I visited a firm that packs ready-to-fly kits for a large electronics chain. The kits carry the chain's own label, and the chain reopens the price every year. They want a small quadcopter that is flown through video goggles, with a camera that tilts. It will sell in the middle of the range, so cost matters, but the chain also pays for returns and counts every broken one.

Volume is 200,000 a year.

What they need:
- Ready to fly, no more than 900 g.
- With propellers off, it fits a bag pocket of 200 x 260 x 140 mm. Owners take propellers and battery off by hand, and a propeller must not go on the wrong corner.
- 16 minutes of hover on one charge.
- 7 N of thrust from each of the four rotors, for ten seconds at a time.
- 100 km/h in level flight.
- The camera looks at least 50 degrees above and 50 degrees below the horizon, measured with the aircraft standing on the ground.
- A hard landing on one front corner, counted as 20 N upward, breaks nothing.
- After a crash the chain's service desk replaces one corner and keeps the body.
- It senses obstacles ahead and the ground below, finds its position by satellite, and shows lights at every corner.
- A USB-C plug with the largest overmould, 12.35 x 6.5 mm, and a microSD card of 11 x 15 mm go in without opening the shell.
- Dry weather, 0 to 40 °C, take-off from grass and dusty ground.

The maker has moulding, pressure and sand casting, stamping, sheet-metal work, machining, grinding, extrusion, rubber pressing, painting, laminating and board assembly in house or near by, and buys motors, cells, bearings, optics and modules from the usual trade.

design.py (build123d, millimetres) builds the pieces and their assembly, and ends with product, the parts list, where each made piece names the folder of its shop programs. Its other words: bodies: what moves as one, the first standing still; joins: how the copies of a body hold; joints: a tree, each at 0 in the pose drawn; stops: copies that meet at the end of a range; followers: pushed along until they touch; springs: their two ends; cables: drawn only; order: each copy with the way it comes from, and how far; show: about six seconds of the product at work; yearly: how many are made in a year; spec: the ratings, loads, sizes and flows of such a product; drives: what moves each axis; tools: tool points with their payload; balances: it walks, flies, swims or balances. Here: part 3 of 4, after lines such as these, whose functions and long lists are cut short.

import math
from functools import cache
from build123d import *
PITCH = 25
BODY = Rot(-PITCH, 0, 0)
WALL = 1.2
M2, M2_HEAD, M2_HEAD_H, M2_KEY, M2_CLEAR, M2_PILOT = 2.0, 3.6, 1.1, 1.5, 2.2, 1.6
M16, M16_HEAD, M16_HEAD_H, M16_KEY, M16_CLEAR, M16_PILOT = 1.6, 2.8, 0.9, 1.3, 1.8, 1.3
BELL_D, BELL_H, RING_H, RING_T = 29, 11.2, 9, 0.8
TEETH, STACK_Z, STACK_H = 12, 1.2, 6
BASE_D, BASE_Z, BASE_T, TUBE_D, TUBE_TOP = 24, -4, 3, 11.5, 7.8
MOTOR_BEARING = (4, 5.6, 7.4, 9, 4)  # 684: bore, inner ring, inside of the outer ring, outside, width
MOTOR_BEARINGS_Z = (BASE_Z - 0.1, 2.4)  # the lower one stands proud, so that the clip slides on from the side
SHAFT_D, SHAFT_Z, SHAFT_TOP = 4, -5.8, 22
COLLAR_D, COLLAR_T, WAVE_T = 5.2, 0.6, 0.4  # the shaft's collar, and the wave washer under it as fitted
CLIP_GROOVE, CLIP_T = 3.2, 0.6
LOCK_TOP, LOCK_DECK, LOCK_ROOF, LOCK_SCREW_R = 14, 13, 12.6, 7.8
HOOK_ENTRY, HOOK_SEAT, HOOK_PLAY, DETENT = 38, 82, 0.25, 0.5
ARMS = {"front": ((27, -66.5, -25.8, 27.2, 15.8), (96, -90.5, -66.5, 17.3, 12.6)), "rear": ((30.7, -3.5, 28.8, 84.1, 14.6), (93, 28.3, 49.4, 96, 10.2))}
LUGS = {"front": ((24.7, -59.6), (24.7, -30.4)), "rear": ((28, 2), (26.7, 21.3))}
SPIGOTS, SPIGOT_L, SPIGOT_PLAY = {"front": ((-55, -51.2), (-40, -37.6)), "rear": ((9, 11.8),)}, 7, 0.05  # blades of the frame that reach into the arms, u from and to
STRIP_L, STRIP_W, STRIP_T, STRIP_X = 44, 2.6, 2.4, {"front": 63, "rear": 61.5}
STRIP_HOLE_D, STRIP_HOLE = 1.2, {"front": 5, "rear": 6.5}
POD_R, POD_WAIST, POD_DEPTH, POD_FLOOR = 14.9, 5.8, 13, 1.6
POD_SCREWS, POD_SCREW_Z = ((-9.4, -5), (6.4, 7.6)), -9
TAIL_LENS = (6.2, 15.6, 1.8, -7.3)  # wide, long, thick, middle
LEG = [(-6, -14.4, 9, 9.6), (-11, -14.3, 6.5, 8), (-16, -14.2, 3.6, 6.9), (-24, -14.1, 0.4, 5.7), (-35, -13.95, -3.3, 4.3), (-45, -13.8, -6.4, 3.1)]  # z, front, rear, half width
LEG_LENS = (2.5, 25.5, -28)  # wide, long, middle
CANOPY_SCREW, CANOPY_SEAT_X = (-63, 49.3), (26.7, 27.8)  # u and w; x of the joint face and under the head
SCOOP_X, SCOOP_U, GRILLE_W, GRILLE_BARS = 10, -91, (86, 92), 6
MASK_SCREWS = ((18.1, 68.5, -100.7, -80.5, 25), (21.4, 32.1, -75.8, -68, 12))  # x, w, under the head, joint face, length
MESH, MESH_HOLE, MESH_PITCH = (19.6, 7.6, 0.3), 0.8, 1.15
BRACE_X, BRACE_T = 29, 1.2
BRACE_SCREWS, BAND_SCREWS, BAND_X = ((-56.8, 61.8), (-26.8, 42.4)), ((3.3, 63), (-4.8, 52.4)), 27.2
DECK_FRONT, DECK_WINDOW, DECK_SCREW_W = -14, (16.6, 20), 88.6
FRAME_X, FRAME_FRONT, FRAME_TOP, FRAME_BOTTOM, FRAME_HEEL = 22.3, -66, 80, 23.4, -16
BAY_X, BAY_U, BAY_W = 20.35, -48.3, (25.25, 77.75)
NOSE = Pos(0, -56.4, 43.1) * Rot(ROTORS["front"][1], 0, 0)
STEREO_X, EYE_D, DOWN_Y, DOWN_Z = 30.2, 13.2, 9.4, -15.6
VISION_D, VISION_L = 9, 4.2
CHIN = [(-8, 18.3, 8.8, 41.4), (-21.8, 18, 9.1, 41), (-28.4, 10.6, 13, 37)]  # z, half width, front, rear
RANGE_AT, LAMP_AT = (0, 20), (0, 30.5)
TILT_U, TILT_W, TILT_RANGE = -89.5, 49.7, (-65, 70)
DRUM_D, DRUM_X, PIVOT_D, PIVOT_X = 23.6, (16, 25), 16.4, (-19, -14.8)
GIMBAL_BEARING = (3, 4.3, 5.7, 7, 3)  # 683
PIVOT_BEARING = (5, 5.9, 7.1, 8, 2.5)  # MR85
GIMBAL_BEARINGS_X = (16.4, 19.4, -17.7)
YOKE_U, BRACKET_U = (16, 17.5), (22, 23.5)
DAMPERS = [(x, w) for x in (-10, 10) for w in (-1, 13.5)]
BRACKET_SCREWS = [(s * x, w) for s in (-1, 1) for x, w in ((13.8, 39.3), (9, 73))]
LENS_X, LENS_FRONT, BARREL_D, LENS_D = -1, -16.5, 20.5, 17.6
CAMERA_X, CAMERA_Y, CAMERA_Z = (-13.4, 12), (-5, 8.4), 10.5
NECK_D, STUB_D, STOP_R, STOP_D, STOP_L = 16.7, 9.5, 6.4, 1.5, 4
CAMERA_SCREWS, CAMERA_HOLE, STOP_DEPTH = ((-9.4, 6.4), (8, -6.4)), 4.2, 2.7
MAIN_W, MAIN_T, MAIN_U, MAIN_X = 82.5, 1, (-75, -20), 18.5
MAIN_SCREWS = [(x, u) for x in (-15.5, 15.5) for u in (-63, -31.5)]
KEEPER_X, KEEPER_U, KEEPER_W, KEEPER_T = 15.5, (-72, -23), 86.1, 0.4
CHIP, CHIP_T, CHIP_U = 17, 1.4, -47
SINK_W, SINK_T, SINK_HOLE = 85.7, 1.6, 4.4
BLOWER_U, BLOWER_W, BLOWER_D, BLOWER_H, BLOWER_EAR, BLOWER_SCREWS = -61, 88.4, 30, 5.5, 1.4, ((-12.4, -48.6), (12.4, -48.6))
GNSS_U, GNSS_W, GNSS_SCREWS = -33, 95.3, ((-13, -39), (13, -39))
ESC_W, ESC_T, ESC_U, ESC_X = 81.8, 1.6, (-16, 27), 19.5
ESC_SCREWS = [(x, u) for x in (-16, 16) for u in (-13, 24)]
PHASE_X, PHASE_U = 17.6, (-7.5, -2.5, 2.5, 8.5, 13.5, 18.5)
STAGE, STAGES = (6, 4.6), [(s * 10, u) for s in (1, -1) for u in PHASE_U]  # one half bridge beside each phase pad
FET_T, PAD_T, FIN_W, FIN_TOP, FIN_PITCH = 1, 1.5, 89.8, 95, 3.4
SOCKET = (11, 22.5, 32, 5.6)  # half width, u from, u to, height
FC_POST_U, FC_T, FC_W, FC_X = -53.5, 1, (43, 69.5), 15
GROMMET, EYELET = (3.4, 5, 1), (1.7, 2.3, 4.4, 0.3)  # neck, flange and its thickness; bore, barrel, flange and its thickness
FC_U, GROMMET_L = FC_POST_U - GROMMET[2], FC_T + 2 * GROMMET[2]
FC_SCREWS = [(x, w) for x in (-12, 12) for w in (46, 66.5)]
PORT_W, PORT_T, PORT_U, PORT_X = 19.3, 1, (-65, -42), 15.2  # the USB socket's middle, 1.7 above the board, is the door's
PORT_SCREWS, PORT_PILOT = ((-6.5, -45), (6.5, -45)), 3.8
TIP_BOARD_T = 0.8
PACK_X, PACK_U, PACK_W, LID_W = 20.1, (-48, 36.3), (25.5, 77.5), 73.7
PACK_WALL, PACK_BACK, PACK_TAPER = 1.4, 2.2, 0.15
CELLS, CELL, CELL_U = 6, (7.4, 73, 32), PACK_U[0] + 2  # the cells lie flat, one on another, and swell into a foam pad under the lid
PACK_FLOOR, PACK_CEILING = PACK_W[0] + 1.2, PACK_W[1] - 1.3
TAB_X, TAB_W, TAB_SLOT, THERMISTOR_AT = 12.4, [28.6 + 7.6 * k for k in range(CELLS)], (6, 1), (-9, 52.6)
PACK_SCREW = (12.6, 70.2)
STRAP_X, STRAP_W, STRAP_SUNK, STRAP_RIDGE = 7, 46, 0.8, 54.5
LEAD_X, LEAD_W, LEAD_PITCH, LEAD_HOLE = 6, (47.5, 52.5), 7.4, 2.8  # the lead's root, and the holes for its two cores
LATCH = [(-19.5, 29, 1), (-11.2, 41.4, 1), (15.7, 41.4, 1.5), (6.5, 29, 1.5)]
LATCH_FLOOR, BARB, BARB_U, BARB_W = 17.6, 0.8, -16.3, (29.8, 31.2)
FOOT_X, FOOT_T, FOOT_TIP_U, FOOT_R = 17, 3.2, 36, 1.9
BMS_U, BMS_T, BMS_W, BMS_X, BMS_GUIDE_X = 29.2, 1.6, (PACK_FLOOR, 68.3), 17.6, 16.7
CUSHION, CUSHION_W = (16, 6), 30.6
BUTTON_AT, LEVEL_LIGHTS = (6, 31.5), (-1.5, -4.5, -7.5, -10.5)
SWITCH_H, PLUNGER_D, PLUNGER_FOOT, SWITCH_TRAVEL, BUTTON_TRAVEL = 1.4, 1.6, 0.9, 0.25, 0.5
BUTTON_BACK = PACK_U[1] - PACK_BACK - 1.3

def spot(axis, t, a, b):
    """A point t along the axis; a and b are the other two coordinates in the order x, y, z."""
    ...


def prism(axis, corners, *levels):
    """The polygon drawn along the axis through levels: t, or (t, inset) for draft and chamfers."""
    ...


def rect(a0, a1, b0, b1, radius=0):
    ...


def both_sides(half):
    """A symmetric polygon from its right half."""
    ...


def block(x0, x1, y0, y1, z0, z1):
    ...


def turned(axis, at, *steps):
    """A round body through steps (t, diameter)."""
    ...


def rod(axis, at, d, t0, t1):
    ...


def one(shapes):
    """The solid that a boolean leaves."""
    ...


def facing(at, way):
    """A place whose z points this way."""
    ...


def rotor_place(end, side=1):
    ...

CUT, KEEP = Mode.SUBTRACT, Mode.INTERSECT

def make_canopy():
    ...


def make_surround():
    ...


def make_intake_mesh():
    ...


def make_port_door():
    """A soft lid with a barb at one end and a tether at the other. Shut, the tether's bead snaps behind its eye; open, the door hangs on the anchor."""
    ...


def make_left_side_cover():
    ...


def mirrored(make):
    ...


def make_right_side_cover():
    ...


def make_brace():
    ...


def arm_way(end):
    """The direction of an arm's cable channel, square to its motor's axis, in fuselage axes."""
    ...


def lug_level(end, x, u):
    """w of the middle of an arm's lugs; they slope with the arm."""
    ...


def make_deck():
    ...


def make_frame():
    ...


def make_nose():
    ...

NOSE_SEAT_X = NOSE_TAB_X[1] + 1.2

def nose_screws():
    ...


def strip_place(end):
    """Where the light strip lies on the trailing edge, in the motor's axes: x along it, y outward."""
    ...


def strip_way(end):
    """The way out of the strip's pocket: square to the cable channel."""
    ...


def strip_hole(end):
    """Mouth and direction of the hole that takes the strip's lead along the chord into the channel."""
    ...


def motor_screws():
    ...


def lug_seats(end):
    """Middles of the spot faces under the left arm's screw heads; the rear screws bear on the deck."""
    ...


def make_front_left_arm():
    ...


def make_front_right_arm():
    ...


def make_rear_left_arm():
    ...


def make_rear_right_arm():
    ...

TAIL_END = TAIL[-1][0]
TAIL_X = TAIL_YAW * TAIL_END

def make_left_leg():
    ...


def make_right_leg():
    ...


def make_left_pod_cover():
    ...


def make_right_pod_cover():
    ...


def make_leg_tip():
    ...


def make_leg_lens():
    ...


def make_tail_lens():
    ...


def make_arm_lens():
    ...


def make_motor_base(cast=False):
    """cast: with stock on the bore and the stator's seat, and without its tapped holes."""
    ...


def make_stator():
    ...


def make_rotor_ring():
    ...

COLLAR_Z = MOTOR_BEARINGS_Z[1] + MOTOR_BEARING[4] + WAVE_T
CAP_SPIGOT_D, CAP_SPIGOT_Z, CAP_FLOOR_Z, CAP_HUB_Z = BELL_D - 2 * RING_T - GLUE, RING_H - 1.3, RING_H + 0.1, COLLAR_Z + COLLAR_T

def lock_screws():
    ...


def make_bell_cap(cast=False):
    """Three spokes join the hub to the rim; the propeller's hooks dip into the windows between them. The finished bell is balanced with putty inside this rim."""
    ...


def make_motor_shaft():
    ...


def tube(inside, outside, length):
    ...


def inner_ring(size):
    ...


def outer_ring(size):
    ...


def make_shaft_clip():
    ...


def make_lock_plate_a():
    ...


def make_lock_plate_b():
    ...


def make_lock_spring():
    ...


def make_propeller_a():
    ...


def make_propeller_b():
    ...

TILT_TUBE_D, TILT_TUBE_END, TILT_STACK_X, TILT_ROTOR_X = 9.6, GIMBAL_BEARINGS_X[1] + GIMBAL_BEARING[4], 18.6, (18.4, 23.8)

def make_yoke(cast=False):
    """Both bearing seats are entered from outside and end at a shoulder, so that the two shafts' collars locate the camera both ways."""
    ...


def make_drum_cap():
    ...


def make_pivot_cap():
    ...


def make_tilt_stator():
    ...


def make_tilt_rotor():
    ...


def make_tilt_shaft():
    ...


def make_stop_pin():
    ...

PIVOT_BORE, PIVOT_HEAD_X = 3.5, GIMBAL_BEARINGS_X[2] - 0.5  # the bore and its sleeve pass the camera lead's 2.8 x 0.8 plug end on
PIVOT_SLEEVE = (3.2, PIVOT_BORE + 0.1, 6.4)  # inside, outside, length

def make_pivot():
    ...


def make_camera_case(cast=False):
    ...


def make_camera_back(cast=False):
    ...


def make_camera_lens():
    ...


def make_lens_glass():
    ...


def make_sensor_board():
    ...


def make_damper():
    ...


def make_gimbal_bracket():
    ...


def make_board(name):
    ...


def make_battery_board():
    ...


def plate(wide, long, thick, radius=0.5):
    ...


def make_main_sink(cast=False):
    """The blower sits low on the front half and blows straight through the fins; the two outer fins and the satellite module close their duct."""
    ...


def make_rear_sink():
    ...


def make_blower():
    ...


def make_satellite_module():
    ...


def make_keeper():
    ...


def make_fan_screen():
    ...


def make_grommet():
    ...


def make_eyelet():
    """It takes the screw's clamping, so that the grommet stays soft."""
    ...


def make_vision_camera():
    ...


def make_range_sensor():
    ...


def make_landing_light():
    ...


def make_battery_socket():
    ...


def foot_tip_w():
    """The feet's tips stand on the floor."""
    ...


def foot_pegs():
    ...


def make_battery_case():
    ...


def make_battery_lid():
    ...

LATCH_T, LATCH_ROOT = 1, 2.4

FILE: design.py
def make_left_latch():
    """A leaf that is fast at its rear end; the button bends it in and frees the barb."""
    leaf = PACK_X - 0.1 - LATCH_T
    with BuildPart() as latch:
        add(prism("x", LATCH, leaf, leaf + LATCH_T))
        root = [*((u - LATCH_ROOT, w) for u, w, _ in LATCH[2:]), *((u + 1, w) for u, w, _ in LATCH[:1:-1])]
        add(one(prism("x", LATCH, LATCH_FLOOR, leaf + 0.1) & prism("x", root, (0, -0.3), (30, -0.3))))
        add(prism("x", [(-12.6, 29.6, 1), (-5.2, 40.8, 1), (3.4, 40.8, 1), (-4.4, 29.6, 1)], leaf + LATCH_T - 0.1, (PACK_X + 2.2, 0.4)))
        add(prism("z", [(leaf + 0.5, BARB_U - 2), (leaf + LATCH_T, BARB_U - 2), (BAY_X + 0.35 + BARB, BARB_U - 0.3), (BAY_X + 0.35 + BARB, BARB_U), (leaf + 0.5, BARB_U)], *BARB_W))
        for k in range(2):  # grip
            add(prism("x", [(-9.6 + 2.6 * k, 30.6), (-8.4 + 2.6 * k, 30.6), (-2.2 + 2.6 * k, 39.8), (-3.4 + 2.6 * k, 39.8)], PACK_X + 1.9, PACK_X + 3), mode=CUT)
    return latch.part


def make_right_latch():
    return mirrored(make_left_latch)


def make_battery_foot():
    w = PACK_W[0]
    with BuildPart() as foot:
        tip = Plane.YZ.offset(-FOOT_T / 2)
        with BuildSketch(tip):
            with BuildLine():
                CenterArc((FOOT_TIP_U, foot_tip_w()), FOOT_R, 0, 360)
                Line((23, w), (PACK_U[1] - 0.6, w))
            make_hull()
        extrude(amount=FOOT_T)
        add([turned("z", (0, u), (w - 0.2, 1.96), (w + 1.1, 1.96)) for x, u in foot_pegs() if x > 0])
    return foot.part


def make_power_button():
    """Half of its travel is free play; at the end of the rest it is flush, and the finger lands on the case."""
    x, w = BUTTON_AT
    u = PACK_U[1]
    with BuildPart() as button:
        add(prism("y", rect(x - 4, x + 4, w - 1.6, w + 1.6, 1.5), u - PACK_BACK - 0.4, (u + BUTTON_TRAVEL, 0.04)))
        add(prism("y", rect(x - 5, x + 5, w - 2.4, w + 2.4, 1.5), BUTTON_BACK, BUTTON_BACK + 1))
    return button.part


def make_power_switch():
    with BuildPart() as switch:
        add(plate(4.2, 2.8, SWITCH_H, 0.3))
        add(rod("z", (0, 0), PLUNGER_D + 0.1, PLUNGER_FOOT - SWITCH_TRAVEL, 2), mode=CUT)
    return switch.part


def make_switch_plunger():
    with BuildPart() as plunger:
        add(rod("z", (0, 0), PLUNGER_D, PLUNGER_FOOT, BUTTON_BACK - BMS_U - BMS_T - BUTTON_TRAVEL + SWITCH_TRAVEL))
    return plunger.part


def make_battery_lead():
    """The flat lead with its moulded plug; its root passes through the case to the pack's board."""
    u, (half, u0, u1, high) = PACK_U[1], SOCKET
    w = ESC_W + ESC_T
    with BuildPart() as lead:
        add(prism("y", rect(-STRAP_X, STRAP_X, STRAP_W, PACK_W[1] + 2, 2.2), u - STRAP_SUNK, (u + 1.2, 0.3)))
        add(prism("y", rect(-STRAP_X + 0.8, STRAP_X - 0.8, STRAP_RIDGE - 0.4, STRAP_RIDGE + 0.4), u + 1, (u + 1.6, 0.2)))
        add([prism("y", rect(-LEAD_X, LEAD_X, *LEAD_W, 1.5), BMS_U + BMS_T, u), block(-LEAD_X, LEAD_X, u - PACK_BACK + 0.1, u, LEAD_W[1] - 2, LID_W - 0.1)])
        add(prism("y", both_sides([(STRAP_X, PACK_W[1] + 0.4, 0.5), (13.2, w - 0.4, 2), (13.2, w + high - 0.6, 1.5)]), u - STRAP_SUNK, u + 2.6, (u + 3.4, 0.8)))
        add(prism("y", rect(-half - 0.2, half + 0.2, w - 1.2, w + high + 0.2, 1.2), u1, u + 0.5))
        add(block(-half + 0.95, half - 0.95, u0 + 2.2, u1 + 0.1, w + 0.95, w + high - 0.95))
        add(block(2.9, 4.1, u0, u1, w, w + 1.9), mode=CUT)  # keyway
    return lead.part


# ---------------------------------------------------------------- screws
def screw(d, length, head, high, key):
    with BuildPart() as part:
        top = [(0, d), (0, head), (high * 0.75, head), (high, head - 0.5)]
        add(turned("z", (0, 0), (-length, d - 0.4), (-length + 0.3, d), *top))
        with BuildSketch(Plane.XY.offset(top[-1][0])):
            RegularPolygon(key / 2, 6, major_radius=False)
        extrude(amount=-high * 0.7, mode=CUT)
    return part.part


SCREWS = {  # thread, length, head, head height, key, cuts its own thread
    "Motor screw": (M2, 4, M2_HEAD, M2_HEAD_H, M2_KEY, False),
    "Lock screw": (M16, 4, M16_HEAD, M16_HEAD_H, M16_KEY, False),
    "Shell screw": (M2, 5, M2_HEAD, M2_HEAD_H, M2_KEY, True),
    "Deck screw": (M2, 10, M2_HEAD, M2_HEAD_H, M2_KEY, True),
    "Brace screw": (M2, 8, M2_HEAD, M2_HEAD_H, M2_KEY, True),
    "Arm screw": (M2, 7, M2_HEAD, M2_HEAD_H, M2_KEY, True),
    "Upper surround screw": (M2, MASK_SCREWS[0][4], 3.8, 2, M2_KEY, True),
    "Lower surround screw": (M2, MASK_SCREWS[1][4], 3.8, 2, M2_KEY, True),
    "Cover screw": (M16, 4.5, M16_HEAD, M16_HEAD_H, M16_KEY, True),
    "Board screw": (M16, 5, M16_HEAD, M16_HEAD_H, M16_KEY, True),
    "Grommet screw": (M16, 7, M16_HEAD, M16_HEAD_H, M16_KEY, True),
    "Sink screw": (M16, 8, M16_HEAD, M16_HEAD_H, M16_KEY, True),
}


# ---------------------------------------------------------------- places
SIDES = (1, -1)
CORNERS = [("front", 1), ("front", -1), ("rear", 1), ("rear", -1)]
CORNER_NAMES = ["front left", "front right", "rear left", "rear right"]
PODS = [rotor_place(*corner) for corner in CORNERS]
ANTICLOCKWISE = (True, False, False, True)
BELLS = [pod * Rot(0, 0, turn) for pod, turn in zip(PODS, (12, -12, 52, -52))]
BASES = [pod * Rot(0, 0, 0 if side > 0 else 180) for pod, (_, side) in zip(PODS, CORNERS)]
GIMBAL = BODY * Pos(0, TILT_U, TILT_W)
CAMERA = GIMBAL * Rot(PITCH, 0, 0)
ALONG_X = Rot(0, 90, 0)
UPRIGHT = Rot(90, 0, 0)  # a board's top looks forward
MAIN_TOP = MAIN_W + MAIN_T
CELL_END, STACK_TOP = CELL_U + CELL[1], PACK_FLOOR + CELLS * CELL[0]
FC_MOUNTS = [BODY * Pos(x, FC_POST_U, w) * UPRIGHT for x, w in FC_SCREWS]
SWITCH = BODY * Pos(BUTTON_AT[0], BMS_U + BMS_T, BUTTON_AT[1]) * Rot(-90, 0, 0)


def handed(place, side):
    """A place on the left side, or its match on the right, for a piece that is its own mirror image."""
    if side > 0:
        return place
    plane = Plane(place)
    other = lambda v: Vector(-v.X, v.Y, v.Z)
    return Plane(other(plane.origin), x_dir=-other(plane.x_dir), z_dir=other(plane.z_dir)).location


def on_pods(place):
    """The same place on all four pods; place is given for the left side."""
    return [pod * handed(place(end) if callable(place) else place, side) for pod, (end, side) in zip(PODS, CORNERS)]


def on_sides(frame, x, places):
    return [frame * facing((s * x, *at), (s, 0, 0)) for s in SIDES for at in places]


LEG_LENS_Y = LEG[3][1] + WALL - 0.1
TAIL_SEAT = TAIL_END + 0.7 - TAIL_LENS[2]

if __name__ == "__main__":
    fastener = {name: screw(*size[:5]) for name, size in SCREWS.items()}
    base, stator_, ring, cap, shaft = make_motor_base(), make_stator(), make_rotor_ring(), make_bell_cap(), make_motor_shaft()
    motor_inner, motor_outer, clip = inner_ring(MOTOR_BEARING), outer_ring(MOTOR_BEARING), make_shaft_clip()
    tilt_inner, tilt_outer = inner_ring(GIMBAL_BEARING), outer_ring(GIMBAL_BEARING)
    lock_a, lock_b, prop_a, prop_b, spring = make_lock_plate_a(), make_lock_plate_b(), make_propeller_a(), make_propeller_b(), make_lock_spring()
    tip, leg_lens, tail_lens, arm_lens, brace = make_leg_tip(), make_leg_lens(), make_tail_lens(), make_arm_lens(), make_brace()
    tail_board, leg_board, light_strip = make_board("tail"), make_board("leg"), plate(STRIP_L - 2, STRIP_W - 0.4, 0.5, 1)
    damper, keeper, vision, foot, cell = make_damper(), make_keeper(), make_vision_camera(), make_battery_foot(), plate(CELL[2], CELL[1], CELL[0], 1.5)
    stage, wave = plate(*STAGE, FET_T, 0.2), tube(SHAFT_D + 0.1, MOTOR_BEARING[1], WAVE_T)
    grommet, eyelet = make_grommet(), make_eyelet()
    assembly = Compound(children=[
        BODY * make_frame(),  # Frame-1
        Location() * make_canopy(),  # Canopy-1
        BODY * make_surround(),  # Surround-1
        BODY * Pos(0, SCOOP_U + WALL + MESH[2], sum(GRILLE_W) / 2) * UPRIGHT * make_intake_mesh(),  # Intake mesh-1
        BODY * make_port_door(),  # Port door-1
        BODY * make_left_side_cover(),  # Left side cover-1
        BODY * make_right_side_cover(),  # Right side cover-1
        *[BODY * Plane.YZ.offset(x).location * brace for x in (BRACE_X, -BRACE_X - BRACE_T)],  # Brace
        BODY * make_deck(),  # Deck-1
        NOSE * make_nose(),  # Nose housing-1
        *[NOSE * Pos(s * STEREO_X, VISION_L + 0.5, 0) * Rot(90, 0, 0) * vision for s in SIDES],  # Vision camera
        *[NOSE * Pos(s * (STEREO_X - 0.5), DOWN_Y, DOWN_Z + VISION_L + 0.3) * Rot(180, 0, 0) * vision for s in SIDES],  # Vision camera
        NOSE * Pos(*RANGE_AT, CHIN[-1][0]) * make_range_sensor(),  # Range sensor-1
        NOSE * facing((*LAMP_AT, CHIN[-1][0]), (0, 0, -1)) * make_landing_light(),  # Landing light-1
        PODS[0] * make_front_left_arm(),  # Front left arm-1
        PODS[1] * make_front_right_arm(),  # Front right arm-1
        PODS[2] * make_rear_left_arm(),  # Rear left arm-1
        PODS[3] * make_rear_right_arm(),  # Rear right arm-1
        PODS[0] * make_left_leg(),  # Left leg-1
        PODS[1] * make_right_leg(),  # Right leg-1
        PODS[2] * make_left_pod_cover(),  # Left pod cover-1
        PODS[3] * make_right_pod_cover(),  # Right pod cover-1
        *[pod * tip for pod in PODS[:2]],  # Leg tip
        *[pod * Pos(0, LEG_LENS_Y, LEG_LENS[2]) * Rot(90.6, 0, 0) * leg_lens for pod in PODS[:2]],  # Leg lens
        *[pod * Plane.YZ.offset(-TIP_BOARD_T / 2).location * leg_board for pod in PODS[:2]],  # Leg board
        *[place * tail_lens for place in on_pods(Pos(TAIL_X, TAIL_SEAT, TAIL_LENS[3]) * Rot(-90, 0, 0))],  # Tail lens
        *[place * tail_board for place in on_pods(Pos(TAIL_X, TAIL_SEAT - 2.6, TAIL_LENS[3]) * Rot(-90, 0, 0))],  # Tail board
        *[place * light_strip for place in on_pods(lambda end: strip_place(end) * Pos(0, -1.5, 0) * Rot(-90, 0, 0))],  # Arm light
        *[place * arm_lens for place in on_pods(lambda end: strip_place(end) * Pos(0, -1, 0) * Rot(-90, 0, 0))],  # Arm lens
        *[place * base for place in BASES],  # Motor base
        *[place * Pos(0, 0, STACK_Z) * stator_ for place in BASES],  # Stator
        *[place * Pos(0, 0, z) * motor_outer for place in BASES for z in MOTOR_BEARINGS_Z],  # Motor bearing outer
        *[place * Pos(0, 0, z) * motor_inner for place in BELLS for z in MOTOR_BEARINGS_Z],  # Motor bearing inner
        *[place * ring for place in BELLS],  # Rotor ring
        *[place * cap for place in BELLS],  # Bell cap
        *[place * shaft for place in BELLS],  # Motor shaft
        *[place * Pos(0, 0, COLLAR_Z - WAVE_T) * wave for place in BELLS],  # Wave washer
        *[place * Pos(0, 0, MOTOR_BEARINGS_Z[0] - CLIP_T) * clip for place in BELLS],  # Shaft clip
        *[place * lock_a for place, a in zip(BELLS, ANTICLOCKWISE) if a],  # Lock plate A
        *[place * lock_b for place, a in zip(BELLS, ANTICLOCKWISE) if not a],  # Lock plate B
        *[place * Pos(0, 0, LOCK_DECK) * spring for place in BELLS],  # Lock spring
        *[place * prop_a for place, a in zip(BELLS, ANTICLOCKWISE) if a],  # Propeller A
        *[place * prop_b for place, a in zip(BELLS, ANTICLOCKWISE) if not a],  # Propeller B
        BODY * make_gimbal_bracket(),  # Gimbal bracket-1
        *[GIMBAL * facing((x, 0, w), (0, 1, 0)) * damper for x, w in DAMPERS],  # Damper
        GIMBAL * make_yoke(),  # Yoke-1
        GIMBAL * make_drum_cap(),  # Drum cap-1
        GIMBAL * make_pivot_cap(),  # Pivot cap-1
        *[GIMBAL * Pos(x, 0, 0) * ALONG_X * tilt_outer for x in GIMBAL_BEARINGS_X[:2]],  # Tilt bearing outer
        *[GIMBAL * Pos(x, 0, 0) * ALONG_X * tilt_inner for x in GIMBAL_BEARINGS_X[:2]],  # Tilt bearing inner
        GIMBAL * Pos(GIMBAL_BEARINGS_X[2], 0, 0) * ALONG_X * outer_ring(PIVOT_BEARING),  # Pivot bearing outer-1
        GIMBAL * Pos(GIMBAL_BEARINGS_X[2], 0, 0) * ALONG_X * inner_ring(PIVOT_BEARING),  # Pivot bearing inner-1
        GIMBAL * Pos(TILT_STACK_X, 0, 0) * ALONG_X * make_tilt_stator(),  # Tilt stator-1
        GIMBAL * Pos(TILT_ROTOR_X[0], 0, 0) * ALONG_X * make_tilt_rotor(),  # Tilt rotor-1
        GIMBAL * ALONG_X * make_tilt_shaft(),  # Tilt shaft-1
        GIMBAL * Pos(TILT_ROTOR_X[1], 0, 0) * ALONG_X * tube(0.8, 4, 0.6),  # Angle magnet-1
        GIMBAL * Pos(DRUM_X[1] - 0.2, 0, 0) * ALONG_X * plate(10, 10, 1, 2),  # Angle sensor-1
        GIMBAL * ALONG_X * make_pivot(),  # Pivot-1
        GIMBAL * Pos(PIVOT_HEAD_X, 0, 0) * ALONG_X * tube(*PIVOT_SLEEVE),  # Pivot sleeve-1
        CAMERA * make_camera_case(),  # Camera case-1
        CAMERA * make_camera_back(),  # Camera back-1
        CAMERA * Pos(LENS_X, 0, 0) * make_camera_lens(),  # Camera lens-1
        CAMERA * Pos(LENS_X, 0, 0) * make_lens_glass(),  # Lens glass-1
        CAMERA * Pos(LENS_X, 0, 0) * make_sensor_board(),  # Sensor board-1
        CAMERA * Pos(DRUM_X[0] - 2.8, STOP_R, 0) * ALONG_X * make_stop_pin(),  # Stop pin-1
        BODY * Pos(0, 0, MAIN_W) * make_board("main"),  # Main board-1
        BODY * Pos(0, CHIP_U, MAIN_TOP) * plate(CHIP, CHIP, CHIP_T),  # Processor-1
        BODY * make_main_sink(),  # Main sink-1
        BODY * Pos(0, BLOWER_U, BLOWER_W) * make_blower(),  # Blower-1
        BODY * Pos(0, GNSS_U, GNSS_W) * make_satellite_module(),  # Satellite module-1
        *[BODY * Pos(0, u, KEEPER_W) * keeper for u in KEEPER_U],  # Keeper
        BODY * Pos(0, KEEPER_U[1], KEEPER_W + KEEPER_T) * make_fan_screen(),  # Fan screen-1
        BODY * Pos(0, 0, ESC_W) * make_board("esc"),  # Motor controller-1
        BODY * Pos(0, 0, ESC_W + ESC_T) * make_battery_socket(),  # Battery socket-1
        *[BODY * Pos(*at, ESC_W + ESC_T) * stage for at in STAGES],  # Power stage
        BODY * Pos(0, 4.5, ESC_W + ESC_T + FET_T) * plate(25, 29, PAD_T, 1.5),  # Controller pad-1
        BODY * make_rear_sink(),  # Rear sink-1
        BODY * Pos(0, FC_U, 0) * UPRIGHT * make_board("flight"),  # Flight controller-1
        *[place * grommet for place in FC_MOUNTS],  # Grommet
        *[place * eyelet for place in FC_MOUNTS],  # Eyelet
        BODY * Pos(0, 0, PORT_W) * make_board("port"),  # Port board-1
        BODY * make_battery_case(),  # Battery case-1
        BODY * make_battery_lid(),  # Battery lid-1
        *[BODY * Pos(0, CELL_U + CELL[1] / 2, PACK_FLOOR + k * CELL[0]) * cell for k in range(CELLS)],  # Cell
        BODY * Pos(0, CELL_U + CELL[1] / 2, STACK_TOP) * plate(CELL[2] - 2, CELL[1] - 5, PACK_CEILING - STACK_TOP, 2),  # Swelling pad-1
        BODY * Pos(CELL[2] / 2, *THERMISTOR_AT) * ALONG_X * plate(3.6, 12, 0.6),  # Cell thermistor-1
        BODY * Pos(0, BMS_U, 0) * Rot(0, 0, 180) * UPRIGHT * make_battery_board(),  # Battery board-1
        BODY * Pos(0, CELL_END, CUSHION_W) * Rot(-90, 0, 0) * plate(*CUSHION, BMS_U - CELL_END),  # Cell cushion-1
        SWITCH * make_power_switch(),  # Power switch-1
        SWITCH * make_switch_plunger(),  # Switch plunger-1
        BODY * make_battery_lead(),  # Battery lead-1
        BODY * make_power_button(),  # Power button-1
        BODY * make_left_latch(),  # Left latch-1
        BODY * make_right_latch(),  # Right latch-1
        *[BODY * Pos(s * FOOT_X, 0, 0) * foot for s in SIDES],  # Battery foot
        *[place * facing((*at, BASE_Z - POD_FLOOR), (0, 0, -1)) * fastener["Motor screw"] for place in BASES for at in motor_screws()],  # Motor screw
        *[place * Pos(*at, LOCK_DECK) * fastener["Lock screw"] for place in BELLS for at in lock_screws()],  # Lock screw
        *[CAMERA * facing((x, CAMERA_Y[1] + 1.4, z), (0, 1, 0)) * fastener["Lock screw"] for x, z in CAMERA_SCREWS],  # Lock screw
        *[BODY * Pos(*at, w) * fastener["Lock screw"] for places, w in ((BLOWER_SCREWS, BLOWER_W + BLOWER_EAR), (GNSS_SCREWS, GNSS_W + 1)) for at in places],  # Lock screw
        *[pod * facing((side * x, y, POD_SCREW_Z - 1), (0, 0, -1)) * fastener["Cover screw"] for pod, (_, side) in zip(PODS, CORNERS) for x, y in POD_SCREWS],  # Cover screw
        *[place * fastener["Cover screw"] for place in on_sides(NOSE, NOSE_SEAT_X, nose_screws())],  # Cover screw
        *[BODY * facing((s * PACK_SCREW[0], PACK_U[1] - 0.9, PACK_SCREW[1]), (0, 1, 0)) * fastener["Cover screw"] for s in SIDES],  # Cover screw
        *[place * Pos(0, 0, GROMMET_L + EYELET[3]) * fastener["Grommet screw"] for place in FC_MOUNTS],  # Grommet screw
        *[BODY * facing((*at, PORT_W), (0, 0, -1)) * fastener["Cover screw"] for at in PORT_SCREWS],  # Cover screw
        *[BODY * facing((x, TILT_U + BRACKET_U[0], w), (0, -1, 0)) * fastener["Board screw"] for x, w in BRACKET_SCREWS],  # Board screw
        *[BODY * Pos(s * KEEPER_X, u, KEEPER_W + KEEPER_T + above) * fastener["Board screw"] for u, above in zip(KEEPER_U, (0, 1)) for s in SIDES],  # Board screw
        *[BODY * Pos(*at, ESC_W + ESC_T) * fastener["Board screw"] for at in ESC_SCREWS],  # Board screw
        *[BODY * Pos(*at, SINK_W + SINK_T) * fastener["Sink screw"] for at in MAIN_SCREWS],  # Sink screw
        *[BODY * facing((s * x, u, w), (0, 0, -1)) * fastener["Arm screw"] for s in SIDES for x, u, w in lug_seats("front")],  # Arm screw
        *[BODY * Pos(s * x, u, DECK_SCREW_W) * fastener["Deck screw"] for s in SIDES for x, u in LUGS["rear"]],  # Deck screw
        *[place * fastener["Brace screw"] for place in on_sides(BODY, BRACE_X + BRACE_T, BRACE_SCREWS)],  # Brace screw
        *[place * fastener["Shell screw"] for place in on_sides(BODY, CANOPY_SEAT_X[1], [CANOPY_SCREW])],  # Shell screw
        *[place * fastener["Shell screw"] for place in on_sides(BODY, BAND_X, BAND_SCREWS)],  # Shell screw
        *[BODY * facing((s * x, head, w), (0, -1, 0)) * fastener["Upper surround screw"] for s in SIDES for x, w, head, _, _ in MASK_SCREWS[:1]],  # Upper surround screw
        *[BODY * facing((s * x, head, w), (0, -1, 0)) * fastener["Lower surround screw"] for s in SIDES for x, w, head, _, _ in MASK_SCREWS[1:]],  # Lower surround screw
    ])


# ---------------------------------------------------------------- product
GREY, DARK, BLACK, MILKY = "#55585c plastic", "#3c3d40 plastic", "#1b1c1e plastic", "#d5d9de plastic"


def made(name, material, finish, folder=None, **more):
    return {name: {"folder": folder or name.lower().replace(" ", "_"), "material": material, "finish": finish, **more}}


def bought(name, what, material, finish, grams, **more):
    return {name: {"bought": what, "material": material, "finish": finish, "grams": grams, **more}}


def tapped(d, pitch, places, start, end, axis="z"):
    return [{"male": False, "d": d, "pitch": pitch, "from": list(spot(axis, start, *at)), "to": list(spot(axis, end, *at))} for at in places]


def screw_entry(name, d, length, head, high, key, forming):
    pitch = 0.4 if d == M2 else 0.35
    what = f"{'thread-forming ' if forming else ''}{'cap' if high > 1.5 else 'low-head'} socket screw M{d:g}x{length:g}{'' if forming else ' with locking patch'}"
    thread = {"male": True, "d": d, "pitch": -pitch if forming else pitch, "from": [0, 0, 0], "to": [0, 0, -length]}
    grams = round(0.0061 * (d * d * length + head * head * high * 0.7), 2)
    return bought(name, what, "stainless steel 304", "blackened steel" if d == M16 else "nickel", grams, threads=[thread])


PIECES = {
    **made("Canopy", "PC", "#4a4a4c plastic"),  # smoked, and half see-through
    **made("Frame", "PA6-GF30", DARK), **made("Surround", "PC-ABS", GREY), **made("Port door", "TPU", "#64676b plastic"),
    **made("Left side cover", "PC-ABS", GREY), **made("Right side cover", "PC-ABS", GREY), **made("Brace", "aluminium 5052-H32", "#6d7075 paint"),

    **made("Deck", "PC-ABS", GREY), **made("Nose housing", "PC-ABS", DARK),
    **made("Front left arm", "PA6-GF30", GREY), **made("Front right arm", "PA6-GF30", GREY), **made("Rear left arm", "PA6-GF30", GREY), **made("Rear right arm", "PA6-GF30", GREY),
    **made("Left leg", "PA6-GF30", GREY), **made("Right leg", "PA6-GF30", GREY), **made("Left pod cover", "PC-ABS", GREY), **made("Right pod cover", "PC-ABS", GREY),
    **made("Leg tip", "TPU", GREY), **made("Leg lens", "PC", MILKY), **made("Tail lens", "PC", MILKY), **made("Arm lens", "PC", MILKY),
    **made("Motor base", "aluminium A380", "aluminium", threads=tapped(M2, 0.4, motor_screws(), BASE_Z, BASE_Z + BASE_T)),
    **made("Bell cap", "aluminium A380", "aluminium", threads=tapped(M16, 0.35, lock_screws(), BELL_H, CAP_FLOOR_Z)), **made("Motor shaft", "stainless steel 420", "stainless steel"),
    **made("Lock plate A", "PA6-GF30", BLACK), **made("Lock plate B", "PA6-GF30", BLACK), **made("Lock spring", "stainless steel 304", "stainless steel"),
    **made("Propeller A", "PC", DARK), **made("Propeller B", "PC", DARK),
    **made("Gimbal bracket", "PA6-GF30", BLACK), **made("Damper", "silicone", "black rubber"), **made("Yoke", "aluminium A380", "#6a6c70 paint"),
    **made("Drum cap", "PC-ABS", "#6a6c70 plastic"), **made("Pivot cap", "PC-ABS", DARK), **made("Tilt shaft", "stainless steel 303", "stainless steel"),
    **made("Pivot", "stainless steel 303", "stainless steel"), **made("Camera back", "aluminium A380", "#2a2b2d paint"),
    **made("Camera case", "aluminium A380", "#2a2b2d paint", threads=tapped(M16, 0.35, CAMERA_SCREWS, CAMERA_Y[1], CAMERA_Y[1] - 3.4, "y")),
    **made("Main sink", "aluminium A380", "aluminium", threads=[*tapped(M16, 0.35, BLOWER_SCREWS, BLOWER_W, SINK_W), *tapped(M16, 0.35, GNSS_SCREWS, GNSS_W, GNSS_W - 3.6)]),
    **made("Rear sink", "aluminium A380", "#35373a paint"), **made("Keeper", "stainless steel 304", "stainless steel"),
    **made("Fan screen", "PC-ABS", BLACK),
    **made("Main board", "FR4", BLACK), **made("Motor controller", "FR4", BLACK), **made("Flight controller", "FR4", BLACK), **made("Port board", "FR4", BLACK),
    **made("Tail board", "FR4", BLACK), **made("Leg board", "FR4", BLACK), **made("Battery board", "FR4", BLACK),
    **made("Battery case", "PC V0", "#2b2c2e plastic"), **made("Battery lid", "PC V0", "#2b2c2e plastic"), **made("Power button", "PC", "#2b2c2e plastic"),
    **made("Left latch", "PC", "#2b2c2e plastic"), **made("Right latch", "PC", "#2b2c2e plastic"), **made("Battery foot", "rubber EPDM", "black rubber"),
    **bought("Stator", "frameless outrunner motor 2406, 1750 KV, 22.2 V 14 A, 12 slots, 14 poles", "copper", "copper", 17),
    **bought("Rotor ring", "frameless outrunner motor 2406, 1750 KV, 22.2 V 14 A, 12 slots, 14 poles", "steel", "aluminium", 10),
    "Motor bearing outer": {"bought": "BEARING 684"}, "Motor bearing inner": {"bought": "BEARING 684"}, "Shaft clip": {"bought": "DIN6799 3.2"},
    **bought("Wave washer", "bearing preload wave washer 4.1 x 5.6, 0.7 free, 5 N at 0.4", "spring steel", "steel", 0.01),
    "Tilt bearing outer": {"bought": "BEARING 683"}, "Tilt bearing inner": {"bought": "BEARING 683"},
    **bought("Stop pin", "slotted spring pin ISO 8752 1.5 x 4", "steel", "blackened steel", 0.03),
    **bought("Pivot sleeve", "silicone cable sleeve 3.2 x 3.6 x 6.4", "silicone", "black rubber", 0.01),
    **bought("Pivot bearing outer", "ball bearing MR85ZZ 5 x 8 x 2.5", "steel", "steel", 0.25), **bought("Pivot bearing inner", "ball bearing MR85ZZ 5 x 8 x 2.5", "steel", "steel", 0.15),
    **bought("Grommet", "silicone damping grommet 2.3 x 5 x 3, 30 Shore A", "silicone", "black rubber", 0.04), **bought("Eyelet", "flanged eyelet 1.7 x 2.3 x 3", "brass", "brass", 0.08),
    **bought("Intake mesh", "perforated stainless mesh 0.3, 0.8 holes, cut 19.6 x 7.6", "stainless steel 304", "blackened steel", 0.25),
    **bought("Tilt stator", "frameless gimbal motor 1702, 5 V 0.6 A, 9 slots, 12 poles", "copper", "copper", 3),
    **bought("Tilt rotor", "frameless gimbal motor 1702, 5 V 0.6 A, 9 slots, 12 poles", "steel", "steel", 3.6),
    **bought("Angle magnet", "diametral encoder magnet 4 x 0.6", "steel", "nickel", 0.06),
    **bought("Angle sensor", "magnetic angle encoder module 3.3 V, 14 bit", "FR4", BLACK, 0.3),
    **bought("Camera lens", "fixed-focus lens f/2.8, 150 degrees", "aluminium", "#8d8f92 paint", 6),
    **bought("Lens glass", "coated front lens 14 mm", "glass", "#07090a plastic", 0.5),
    **bought("Sensor board", "1/2.3 inch 12 MP image sensor module with inertial sensor, 3.3 V", "FR4", BLACK, 1.2),
    **bought("Vision camera", "global-shutter vision camera module 9 mm, 3.3 V", "glass", "#0c0d0e plastic", 0.7),
    **bought("Range sensor", "infrared time-of-flight range sensor module 3.3 V", "PC", "#0c0d0e plastic", 0.6),
    **bought("Landing light", "white LED module with lens, 5 V 0.5 W", "PC", MILKY, 0.3),
    **bought("Arm light", "flexible RGB LED strip 42 x 2.2, 5 V 0.3 W", "FR4", "white plastic", 0.1),
    **bought("Processor", "video, vision and radio processor BGA 17 x 17 with its LPDDR memory in the package, 6.5 W", "FR4", BLACK, 1.2),
    **bought("Controller pad", "soft thermal gap pad 25 x 29, tacky on one face, squeezed from 2 to 1.5", "silicone", "#a9b4c4 plastic", 3),
    **bought("Power stage", "half-bridge power stage with gate driver and current sense, top cooled, 40 V 40 A", "FR4", BLACK, 0.1),
    **bought("Power switch", "tactile switch 4.2 x 2.8, 32 V 50 mA", "PA6", BLACK, 0.05), **bought("Switch plunger", "tactile switch 4.2 x 2.8, 32 V 50 mA", "PA6", BLACK, 0.01),
    **bought("Cell cushion", "double-sided foam tape 16 x 6 x 2.2", "foam", "black rubber", 0.1),
    **bought("Swelling pad", "soft open-cell foam pad 30 x 68, 6 free, adhesive on one face", "foam", "black rubber", 0.6),
    **bought("Cell thermistor", "film NTC thermistor 10k with leads", "PET", "#b8862d plastic", 0.1),
    **bought("Blower", "centrifugal blower fan 30 x 30 x 5.5, 5 V 0.8 W", "PBT-GF30", "#8a8c90 plastic", 5.5),
    **bought("Satellite module", "GNSS receiver module with 18 mm patch antenna and compass, 3.3 V", "FR4", "#8b7d73 plastic", 9),
    **bought("Battery socket", "keyed 10-blade battery connector, board socket, 60 A", "PA6", BLACK, 2.5),
    **bought("Battery lead", "flat battery cable with moulded 10-blade plug, 60 A", "PA6", "#242527 plastic", 11),  # its strap bends, and is plugged in last
    **bought("Cell", "lithium polymer pouch cell 743273, 3.7 V, 2000 mAh, 10 C, 30 C in bursts", "aluminium", "aluminium", 40),
}
for name, size in SCREWS.items():
    PIECES.update(screw_entry(name, *size))


def copies(name, *numbers):
    return [f"{name}-{n}" for n in numbers]


def run(name, first, count):
    return copies(name, *range(first, first + count))


def point(place, *at):
    return (place * Pos(*at)).position


def listed(vector):
    return [round(v, 3) for v in vector]


def way(place, *along):
    return listed((point(place, *along) - place.position).normalized())


ARM_NAMES = [f"{name.capitalize()} arm-1" for name in CORNER_NAMES]
COVER_NAMES = ["Left leg-1", "Right leg-1", "Left pod cover-1", "Right pod cover-1"]
HANDS = [f"{'A' if a else 'B'}-{1 + k // 2}" for k, a in enumerate(ANTICLOCKWISE)]
ROTOR_NAMES = [f"{name} rotor" for name in CORNER_NAMES]
UP, DOWN, AFT, FORWARD = way(BODY, 0, 0, 1), way(BODY, 0, 0, -1), way(BODY, 0, 1, 0), way(BODY, 0, -1, 0)
LEFT, RIGHT = [1, 0, 0], [-1, 0, 0]

BODIES, JOINS = {"frame": ["Frame-1"]}, []
for k, (rotor, hand, arm_name, cover) in enumerate(zip(ROTOR_NAMES, HANDS, ARM_NAMES, COVER_NAMES)):
    n = k + 1
    BODIES[rotor] = [*(f"{name}-{n}" for name in ("Rotor ring", "Bell cap", "Motor shaft", "Wave washer", "Shaft clip", "Lock spring")), f"Lock plate {hand}", f"Propeller {hand}",
                     *run("Motor bearing inner", 2 * k + 1, 2), *run("Lock screw", 3 * k + 1, 3)]
    JOINS += [[f"Stator-{n}", f"Motor base-{n}", "glue"], [f"Rotor ring-{n}", f"Bell cap-{n}", "glue"], [f"Motor shaft-{n}", f"Bell cap-{n}", "press"],
              [f"Shaft clip-{n}", f"Motor shaft-{n}", "snap"], [f"Lock spring-{n}", f"Lock plate {hand}", "glue"],
              [f"Propeller {hand}", f"Lock plate {hand}", "snap"],  # a bayonet that the spring holds behind its detent
              *([name, f"Motor base-{n}", "press"] for name in run("Motor bearing outer", 2 * k + 1, 2)),
              [f"Arm light-{n}", arm_name, "glue"], [f"Arm lens-{n}", arm_name, "glue"], [f"Tail board-{n}", cover, "glue"], [f"Tail lens-{n}", cover, "glue"],
              [f"Vision camera-{n}", "Nose housing-1", "glue"], [f"Damper-{n}", "Gimbal bracket-1", "snap"], [f"Damper-{n}", "Yoke-1", "snap"]]
    if k < 2:
        JOINS += [[f"Leg tip-{n}", cover, "snap"], [f"Leg lens-{n}", cover, "glue"], [f"Leg board-{n}", cover, "glue"], [f"Battery foot-{n}", "Battery case-1", "glue"]]
BODIES["camera"] = ["Camera case-1", "Camera back-1", "Camera lens-1", "Lens glass-1", "Sensor board-1", "Stop pin-1", "Tilt shaft-1", "Tilt rotor-1", "Angle magnet-1", "Pivot-1", "Pivot sleeve-1",
                    *run("Tilt bearing inner", 1, 2), "Pivot bearing inner-1", *run("Lock screw", 13, 2)]
BODIES["button"], BODIES["plunger"] = ["Power button-1"], ["Switch plunger-1"]
JOINS += [[f"{a}-1", f"{b}-1", how] for a, b, how in (
    ("Port door", "Surround", "snap"), ("Range sensor", "Nose housing", "glue"), ("Landing light", "Nose housing", "glue"),
    ("Drum cap", "Yoke", "glue"), ("Pivot cap", "Yoke", "glue"), ("Tilt stator", "Yoke", "glue"), ("Angle sensor", "Drum cap", "glue"),
    ("Tilt rotor", "Tilt shaft", "press"), ("Angle magnet", "Tilt rotor", "glue"), ("Tilt shaft", "Camera case", "press"), ("Pivot", "Camera case", "press"),
    ("Pivot sleeve", "Pivot", "press"), ("Pivot bearing outer", "Yoke", "glue"), ("Pivot bearing inner", "Pivot", "glue"), ("Intake mesh", "Surround", "glue"),
    ("Stop pin", "Camera case", "press"), ("Camera lens", "Camera case", "glue"), ("Lens glass", "Camera lens", "glue"), ("Sensor board", "Camera lens", "glue"),
    ("Processor", "Main board", "solder"), ("Battery socket", "Motor controller", "solder"), ("Battery lid", "Battery case", "glue"),
    ("Cell cushion", "Battery board", "glue"), ("Power switch", "Battery board", "solder"), ("Swelling pad", "Battery lid", "glue"),
    ("Battery board", "Battery lead", "solder"), ("Battery lead", "Battery case", "glue"), ("Left latch", "Battery case", "weld"), ("Right latch", "Battery case", "weld"),
    ("Left latch", "Frame", "snap"), ("Right latch", "Frame", "snap"))]
JOINS += [*([name, "Yoke-1", "glue"] for name in run("Tilt bearing outer", 1, 2)), *([name, "Tilt shaft-1", "glue"] for name in run("Tilt bearing inner", 1, 2)),
          *([f"Cell-{k + 1}", f"Cell-{k}", "glue"] for k in range(1, CELLS)), ["Cell-1", "Battery case-1", "glue"], ["Cell cushion-1", "Cell-1", "glue"], ["Cell thermistor-1", "Cell-4", "glue"],
          *([name, other, how] for name in run("Power stage", 1, len(STAGES)) for other, how in (("Motor controller-1", "solder"), ("Controller pad-1", "glue"))),
          *([name, "Flight controller-1", "snap"] for name in run("Grommet", 1, 4))]


def put(names, way_in=None, travel=20, **more):
    step = {"put": [names] if isinstance(names, str) else list(names), **more}
    return {**step, "from": way_in, "travel": travel} if way_in else step


def group(name, *steps):
    return {"group": name, "steps": list(steps)}


def arm_steps(k):
    """One arm with its motor, lights and leg or pod cover, and the way it goes onto the frame."""
    n, (end, side), pod, name = k + 1, CORNERS[k], PODS[k], CORNER_NAMES[k]
    up, down, aft = way(pod, 0, 0, 1), way(pod, 0, 0, -1), way(pod, 0, 1, 0)
    lower, upper = ([f"Motor bearing outer-{i}", f"Motor bearing inner-{i}"] for i in (2 * k + 1, 2 * k + 2))
    out = strip_way(end)
    out, along = way(pod, side * out.X, out.Y, out.Z), arm_way(end)
    leg = [put(f"Leg board-{n}", way(pod, 0, 0.1, 1), 45), put(f"Leg lens-{n}", way(pod, 0, -1, 0)), put(f"Leg tip-{n}", down)] if end == "front" else []
    return [
        group(f"{name} bell", put(f"Bell cap-{n}"), put(f"Motor shaft-{n}", down, 35), put(f"Wave washer-{n}", down), put(f"Rotor ring-{n}", down, 25), put(f"Lock plate {HANDS[k]}", up),
              put(run("Lock screw", 3 * k + 1, 3), up)),
        group(f"{name} motor", put(f"Motor base-{n}"), put(upper, up), put(lower, down), put(f"Stator-{n}", up),
              put(f"@{name} bell", up, 30), put(f"Shaft clip-{n}", path=[listed(Vector(way(BELLS[k], -1, 0, 0)) * 8), listed(Vector(down) * 10)]), put(f"Lock spring-{n}", up)),
        group(f"{name} cover", put(COVER_NAMES[k]), put(f"Tail board-{n}", aft), put(f"Tail lens-{n}", aft), *leg),
        group(f"{name} arm", put(ARM_NAMES[k]), put(f"Arm light-{n}", out), put(f"Arm lens-{n}", out), put(f"@{name} motor", up, 30), put(run("Motor screw", 3 * k + 1, 3), down),
              put(f"@{name} cover", down, 40), put(run("Cover screw", 2 * k + 1, 2), down)),
        put(f"@{name} arm", way(BODY, side * along.X, along.Y, along.Z), 40), *([put(run("Arm screw", 2 * k + 1, 2), DOWN)] if end == "front" else [])]


def propeller_step(k):
    """The propeller comes down the shaft and is twisted against its sense of running."""
    up, twist = way(PODS[k], 0, 0, 1), (HOOK_SEAT - HOOK_ENTRY) * (1 if ANTICLOCKWISE[k] else -1)
    return put(f"Propeller {HANDS[k]}", up, 20, turn={"at": listed(PODS[k].position), "axis": up, "angle": twist})


# Each socket is open when its lead comes: the main board goes in with its two flat cables, the arms' and the camera's leads are plugged before keepers and covers go on.
ORDER = [
    put("Frame-1"), group("main board", put("Main board-1"), put("Processor-1", UP)), put("@main board", UP), put("Main sink-1", UP), put(run("Sink screw", 1, 4), UP),
    put("Port board-1", DOWN), put(run("Cover screw", 15, 2), DOWN),
    group("flight controller", put("Flight controller-1"), put(run("Grommet", 1, 4), FORWARD), put(run("Eyelet", 1, 4), FORWARD)),
    put("@flight controller", FORWARD, 40), put(run("Grommet screw", 1, 4), FORWARD, 40),
    group("motor controller", put("Motor controller-1"), put(["Battery socket-1", *run("Power stage", 1, len(STAGES))], UP)), put("@motor controller", UP), put(run("Board screw", 9, 4), UP),
    *(step for k in range(4) for step in arm_steps(k)),
    put("Controller pad-1", UP), put("Rear sink-1", UP), put("Deck-1", UP), put(run("Deck screw", 1, 4), UP),
    group("nose", put("Nose housing-1"), put(run("Vision camera", 1, 2), way(NOSE, 0, -1, 0)), put(run("Vision camera", 3, 2), way(NOSE, 0, 0, -1)),
          put(["Range sensor-1", "Landing light-1"], way(NOSE, 0, 0, 1), 40)),
    put("@nose", way(NOSE, 0, 0, -1), 40), put(run("Cover screw", 9, 2), LEFT), put(run("Cover screw", 11, 2), RIGHT),
    group("optics", put("Camera lens-1"), put("Lens glass-1", [0, -1, 0])),
    group("camera", put("Camera case-1"), put("@optics", [0, -1, 0], 30), put("Sensor board-1", [0, 1, 0]), put("Camera back-1", [0, 1, 0]), put(run("Lock screw", 13, 2), [0, 1, 0])),
    group("drum cap", put("Drum cap-1"), put("Angle sensor-1", RIGHT)),
    group("gimbal", put("Yoke-1"), put(run("Damper", 1, 4), AFT), put("Gimbal bracket-1", AFT),
          *(put([f"Tilt bearing outer-{i}", f"Tilt bearing inner-{i}"], LEFT) for i in (1, 2)), put(["Pivot bearing outer-1", "Pivot bearing inner-1"], RIGHT),
          put("@camera", FORWARD, 40), put("Tilt shaft-1", LEFT), put("Pivot-1", RIGHT), put("Pivot sleeve-1", RIGHT), put("Stop pin-1", LEFT),
          put("Tilt stator-1", LEFT), put("Tilt rotor-1", LEFT), put("Angle magnet-1", LEFT), put("@drum cap", LEFT), put("Pivot cap-1", RIGHT)),
    put("@gimbal", FORWARD, 50), put(run("Board screw", 1, 4), FORWARD, 50),
    put(run("Keeper", 1, 2), UP), put("Fan screen-1", UP), put(run("Board screw", 5, 4), UP),
    put("Blower-1", UP), put("Satellite module-1", UP), put(run("Lock screw", 15, 4), UP),
    put("Canopy-1", path=[[0, 0, 0.8], [0, 3.3, 6.2], [0, 0, 80]]), put("Shell screw-1", LEFT), put("Shell screw-2", RIGHT),  # its cheek passes behind the tilt motor
    *(step for k, (name, out) in enumerate((("Left", LEFT), ("Right", RIGHT))) for step in (
        put(f"{name} side cover-1", out), put(run("Shell screw", 3 + 2 * k, 2), out), put(f"Brace-{k + 1}", out), put(run("Brace screw", 1 + 2 * k, 2), out))),
    group("surround", put("Surround-1"), put("Intake mesh-1", AFT), put("Port door-1", FORWARD)), put("@surround", FORWARD, 50),
    put([*run("Upper surround screw", 1, 2), *run("Lower surround screw", 1, 2)], FORWARD, 30),
    # The pack is wired in the open: the lead is soldered from the cells' side, then the tabs through their slots from behind.
    group("lid", put("Battery lid-1"), put("Swelling pad-1", DOWN)),
    group("pack core", put("Battery board-1"), put(["Power switch-1", "Switch plunger-1"], AFT), put("Battery lead-1", AFT), put("Cell cushion-1", FORWARD),
          put("@lid", FORWARD, 30), *(put(name, FORWARD, 80) for name in run("Cell", 1, CELLS)), put("Cell thermistor-1", LEFT)),
    group("battery", put("Battery case-1"), put("Power button-1", path=[listed(Vector(FORWARD) * 8), listed(Vector(UP) * 60)]), put("@pack core", UP, 60), put(run("Cover screw", 13, 2), AFT),
          put("Left latch-1", LEFT), put("Right latch-1", RIGHT), put(run("Battery foot", 1, 2), DOWN)),
    put("@battery", AFT, 100), *(propeller_step(k) for k in range(4))]


def cable(d, colour, corners, side=1, on_camera=0):
    """A cable in straight runs with bends of three diameters' radius; its first on_camera corners tilt with the camera."""
    points = [Vector(side * p.X, p.Y, p.Z) for p in corners]
    runs = [(b - a).normalized() for a, b in zip(points, points[1:])]
    stations = [(0, points[0], runs[0])]
    for k, (before, after) in enumerate(zip(runs, runs[1:]), 1):
        reach = 3.1 * d * math.tan(math.radians(before.get_angle(after)) / 2)
        stations += [(k, points[k] - before * reach, before), (k, points[k] + after * reach, after)]
    stations.append((len(runs), points[-1], runs[-1]))
    return {"d": d, "finish": f"{colour} rubber", "through": [["camera" if k < on_camera else "frame", listed(p), listed(along)] for k, p, along in stations]}


def inside(place, *corners):
    return [point(place, *corner) for corner in corners]


PHASE_D, COAX_D, SIGNAL_D, FLAT_D = 1.5, 1.1, 0.8, 0.4
DUCT_X = FRAME_X + 0.95  # between the frame and the canopy
LIGHT_SOCKETS, ANTENNA_X = {"front": (11.3, ESC_U[0] + 2.6), "rear": (7.6, ESC_U[0] + 2.6)}, 8


def arm_cables(end, side):
    """Three phase leads, the light cable and the antenna's coaxial cable of one arm, and the leads of its lights."""
    pod, front, top = rotor_place(end), end == "front", ESC_W + ESC_T + PHASE_D / 2
    x_root, root = ARMS[end][0][0], lambda x, u, lift=0: (x, u, lug_level(end, x, u) + lift)
    board_y, plug_w, past = TAIL_SEAT - 2.6, KEEPER_W - 0.8, x_root + SPIGOT_L + 2
    runs = []
    for k, colour in enumerate(("red", "yellow", "black")):
        y, z = 1.6 * k + (0.1 if front else -1.3), -7.2 - (0.7 + 0.4 * k) * front
        motor = inside(pod, (-9.4, y, STACK_Z - 1.4), (-9.4, y, z), (-20, y + (5.4 if front else -4), z - 0.8 * front))
        if front:
            u, w = -46.7 + 1.7 * k, top + 1.7 * (2 - k)
            body = [root(past, u - 1.8, -0.4), root(DUCT_X, u, -0.4), (DUCT_X, u, w), (20.6, -16, w), (PHASE_X, PHASE_U[2 - k], top)]
        else:
            body = [root(x_root - 2, 13.2 + 1.9 * k, 0.6), *([(20.4, 13.2, top + 2)], [], [(23.4, 16.6, top + 0.5)])[k], (PHASE_X, PHASE_U[3 + k], top)]
        runs.append((PHASE_D, colour, motor + inside(BODY, *body)))
    mouth = lambda y, z: (-14, y + 4.2 * front, z - front)
    tail = lambda x, z, y: inside(pod, (TAIL_X + x, board_y, z), (TAIL_X + x, 3.6, z), mouth(y, z + 0.6))
    (light_x, light_u), light_w = LIGHT_SOCKETS[end], ESC_W + ESC_T + 0.9
    if front:
        light = [root(past, -43.4, -0.4), root(DUCT_X, -41.8, -0.4), (DUCT_X, -41.8, ESC_W), (DUCT_X - 1, -18.4, ESC_W), (light_x, -18.4, light_w), (light_x, light_u, light_w)]
        coax = inside(pod, (-1, -5, -13), (-1, 1.6, -9.4), (-14, 4.2, -9.8)) + inside(
            BODY, root(past, -50.1, -0.4), root(DUCT_X, -48.3, -0.4), (DUCT_X, -48.3, plug_w), (20, -66.8, plug_w), (ANTENNA_X, KEEPER_U[0] + 1.2, plug_w))
        runs.append((SIGNAL_D, "white", inside(pod, (TAIL_X + 1, board_y, -11), (TAIL_X + 1, 9, -10.6), (-0.8, 0, -11))))
    else:
        light = [root(x_root, 14, -2), (21, 14.6, light_w + 2.2), (14, 9, light_w + 2), (14, light_u + 1.6, light_w + 2), (light_x, light_u, light_w)]
        coax = tail(1, -9.6, 0.2) + inside(BODY, root(x_root + 4, 14, 2.4), (22, 13, ESC_W + 5.8), (15, 6, ESC_W + 5.6), (15, -12, ESC_W + 5.6), (ANTENNA_X + 1, -16.5, plug_w), (ANTENNA_X, KEEPER_U[1] + 1.2, plug_w))
    hole, inward = strip_hole(end)
    strip = tail(-1, -9.4, 2.4) + inside(pod, hole + inward * (STRIP_HOLE[end] + 2), hole)
    runs += [(SIGNAL_D, "black", tail(0, -9.4, 1.4) + inside(BODY, *light)), (COAX_D, "grey", coax), (FLAT_D, "orange", strip)]
    return [cable(*found, side) for found in runs]
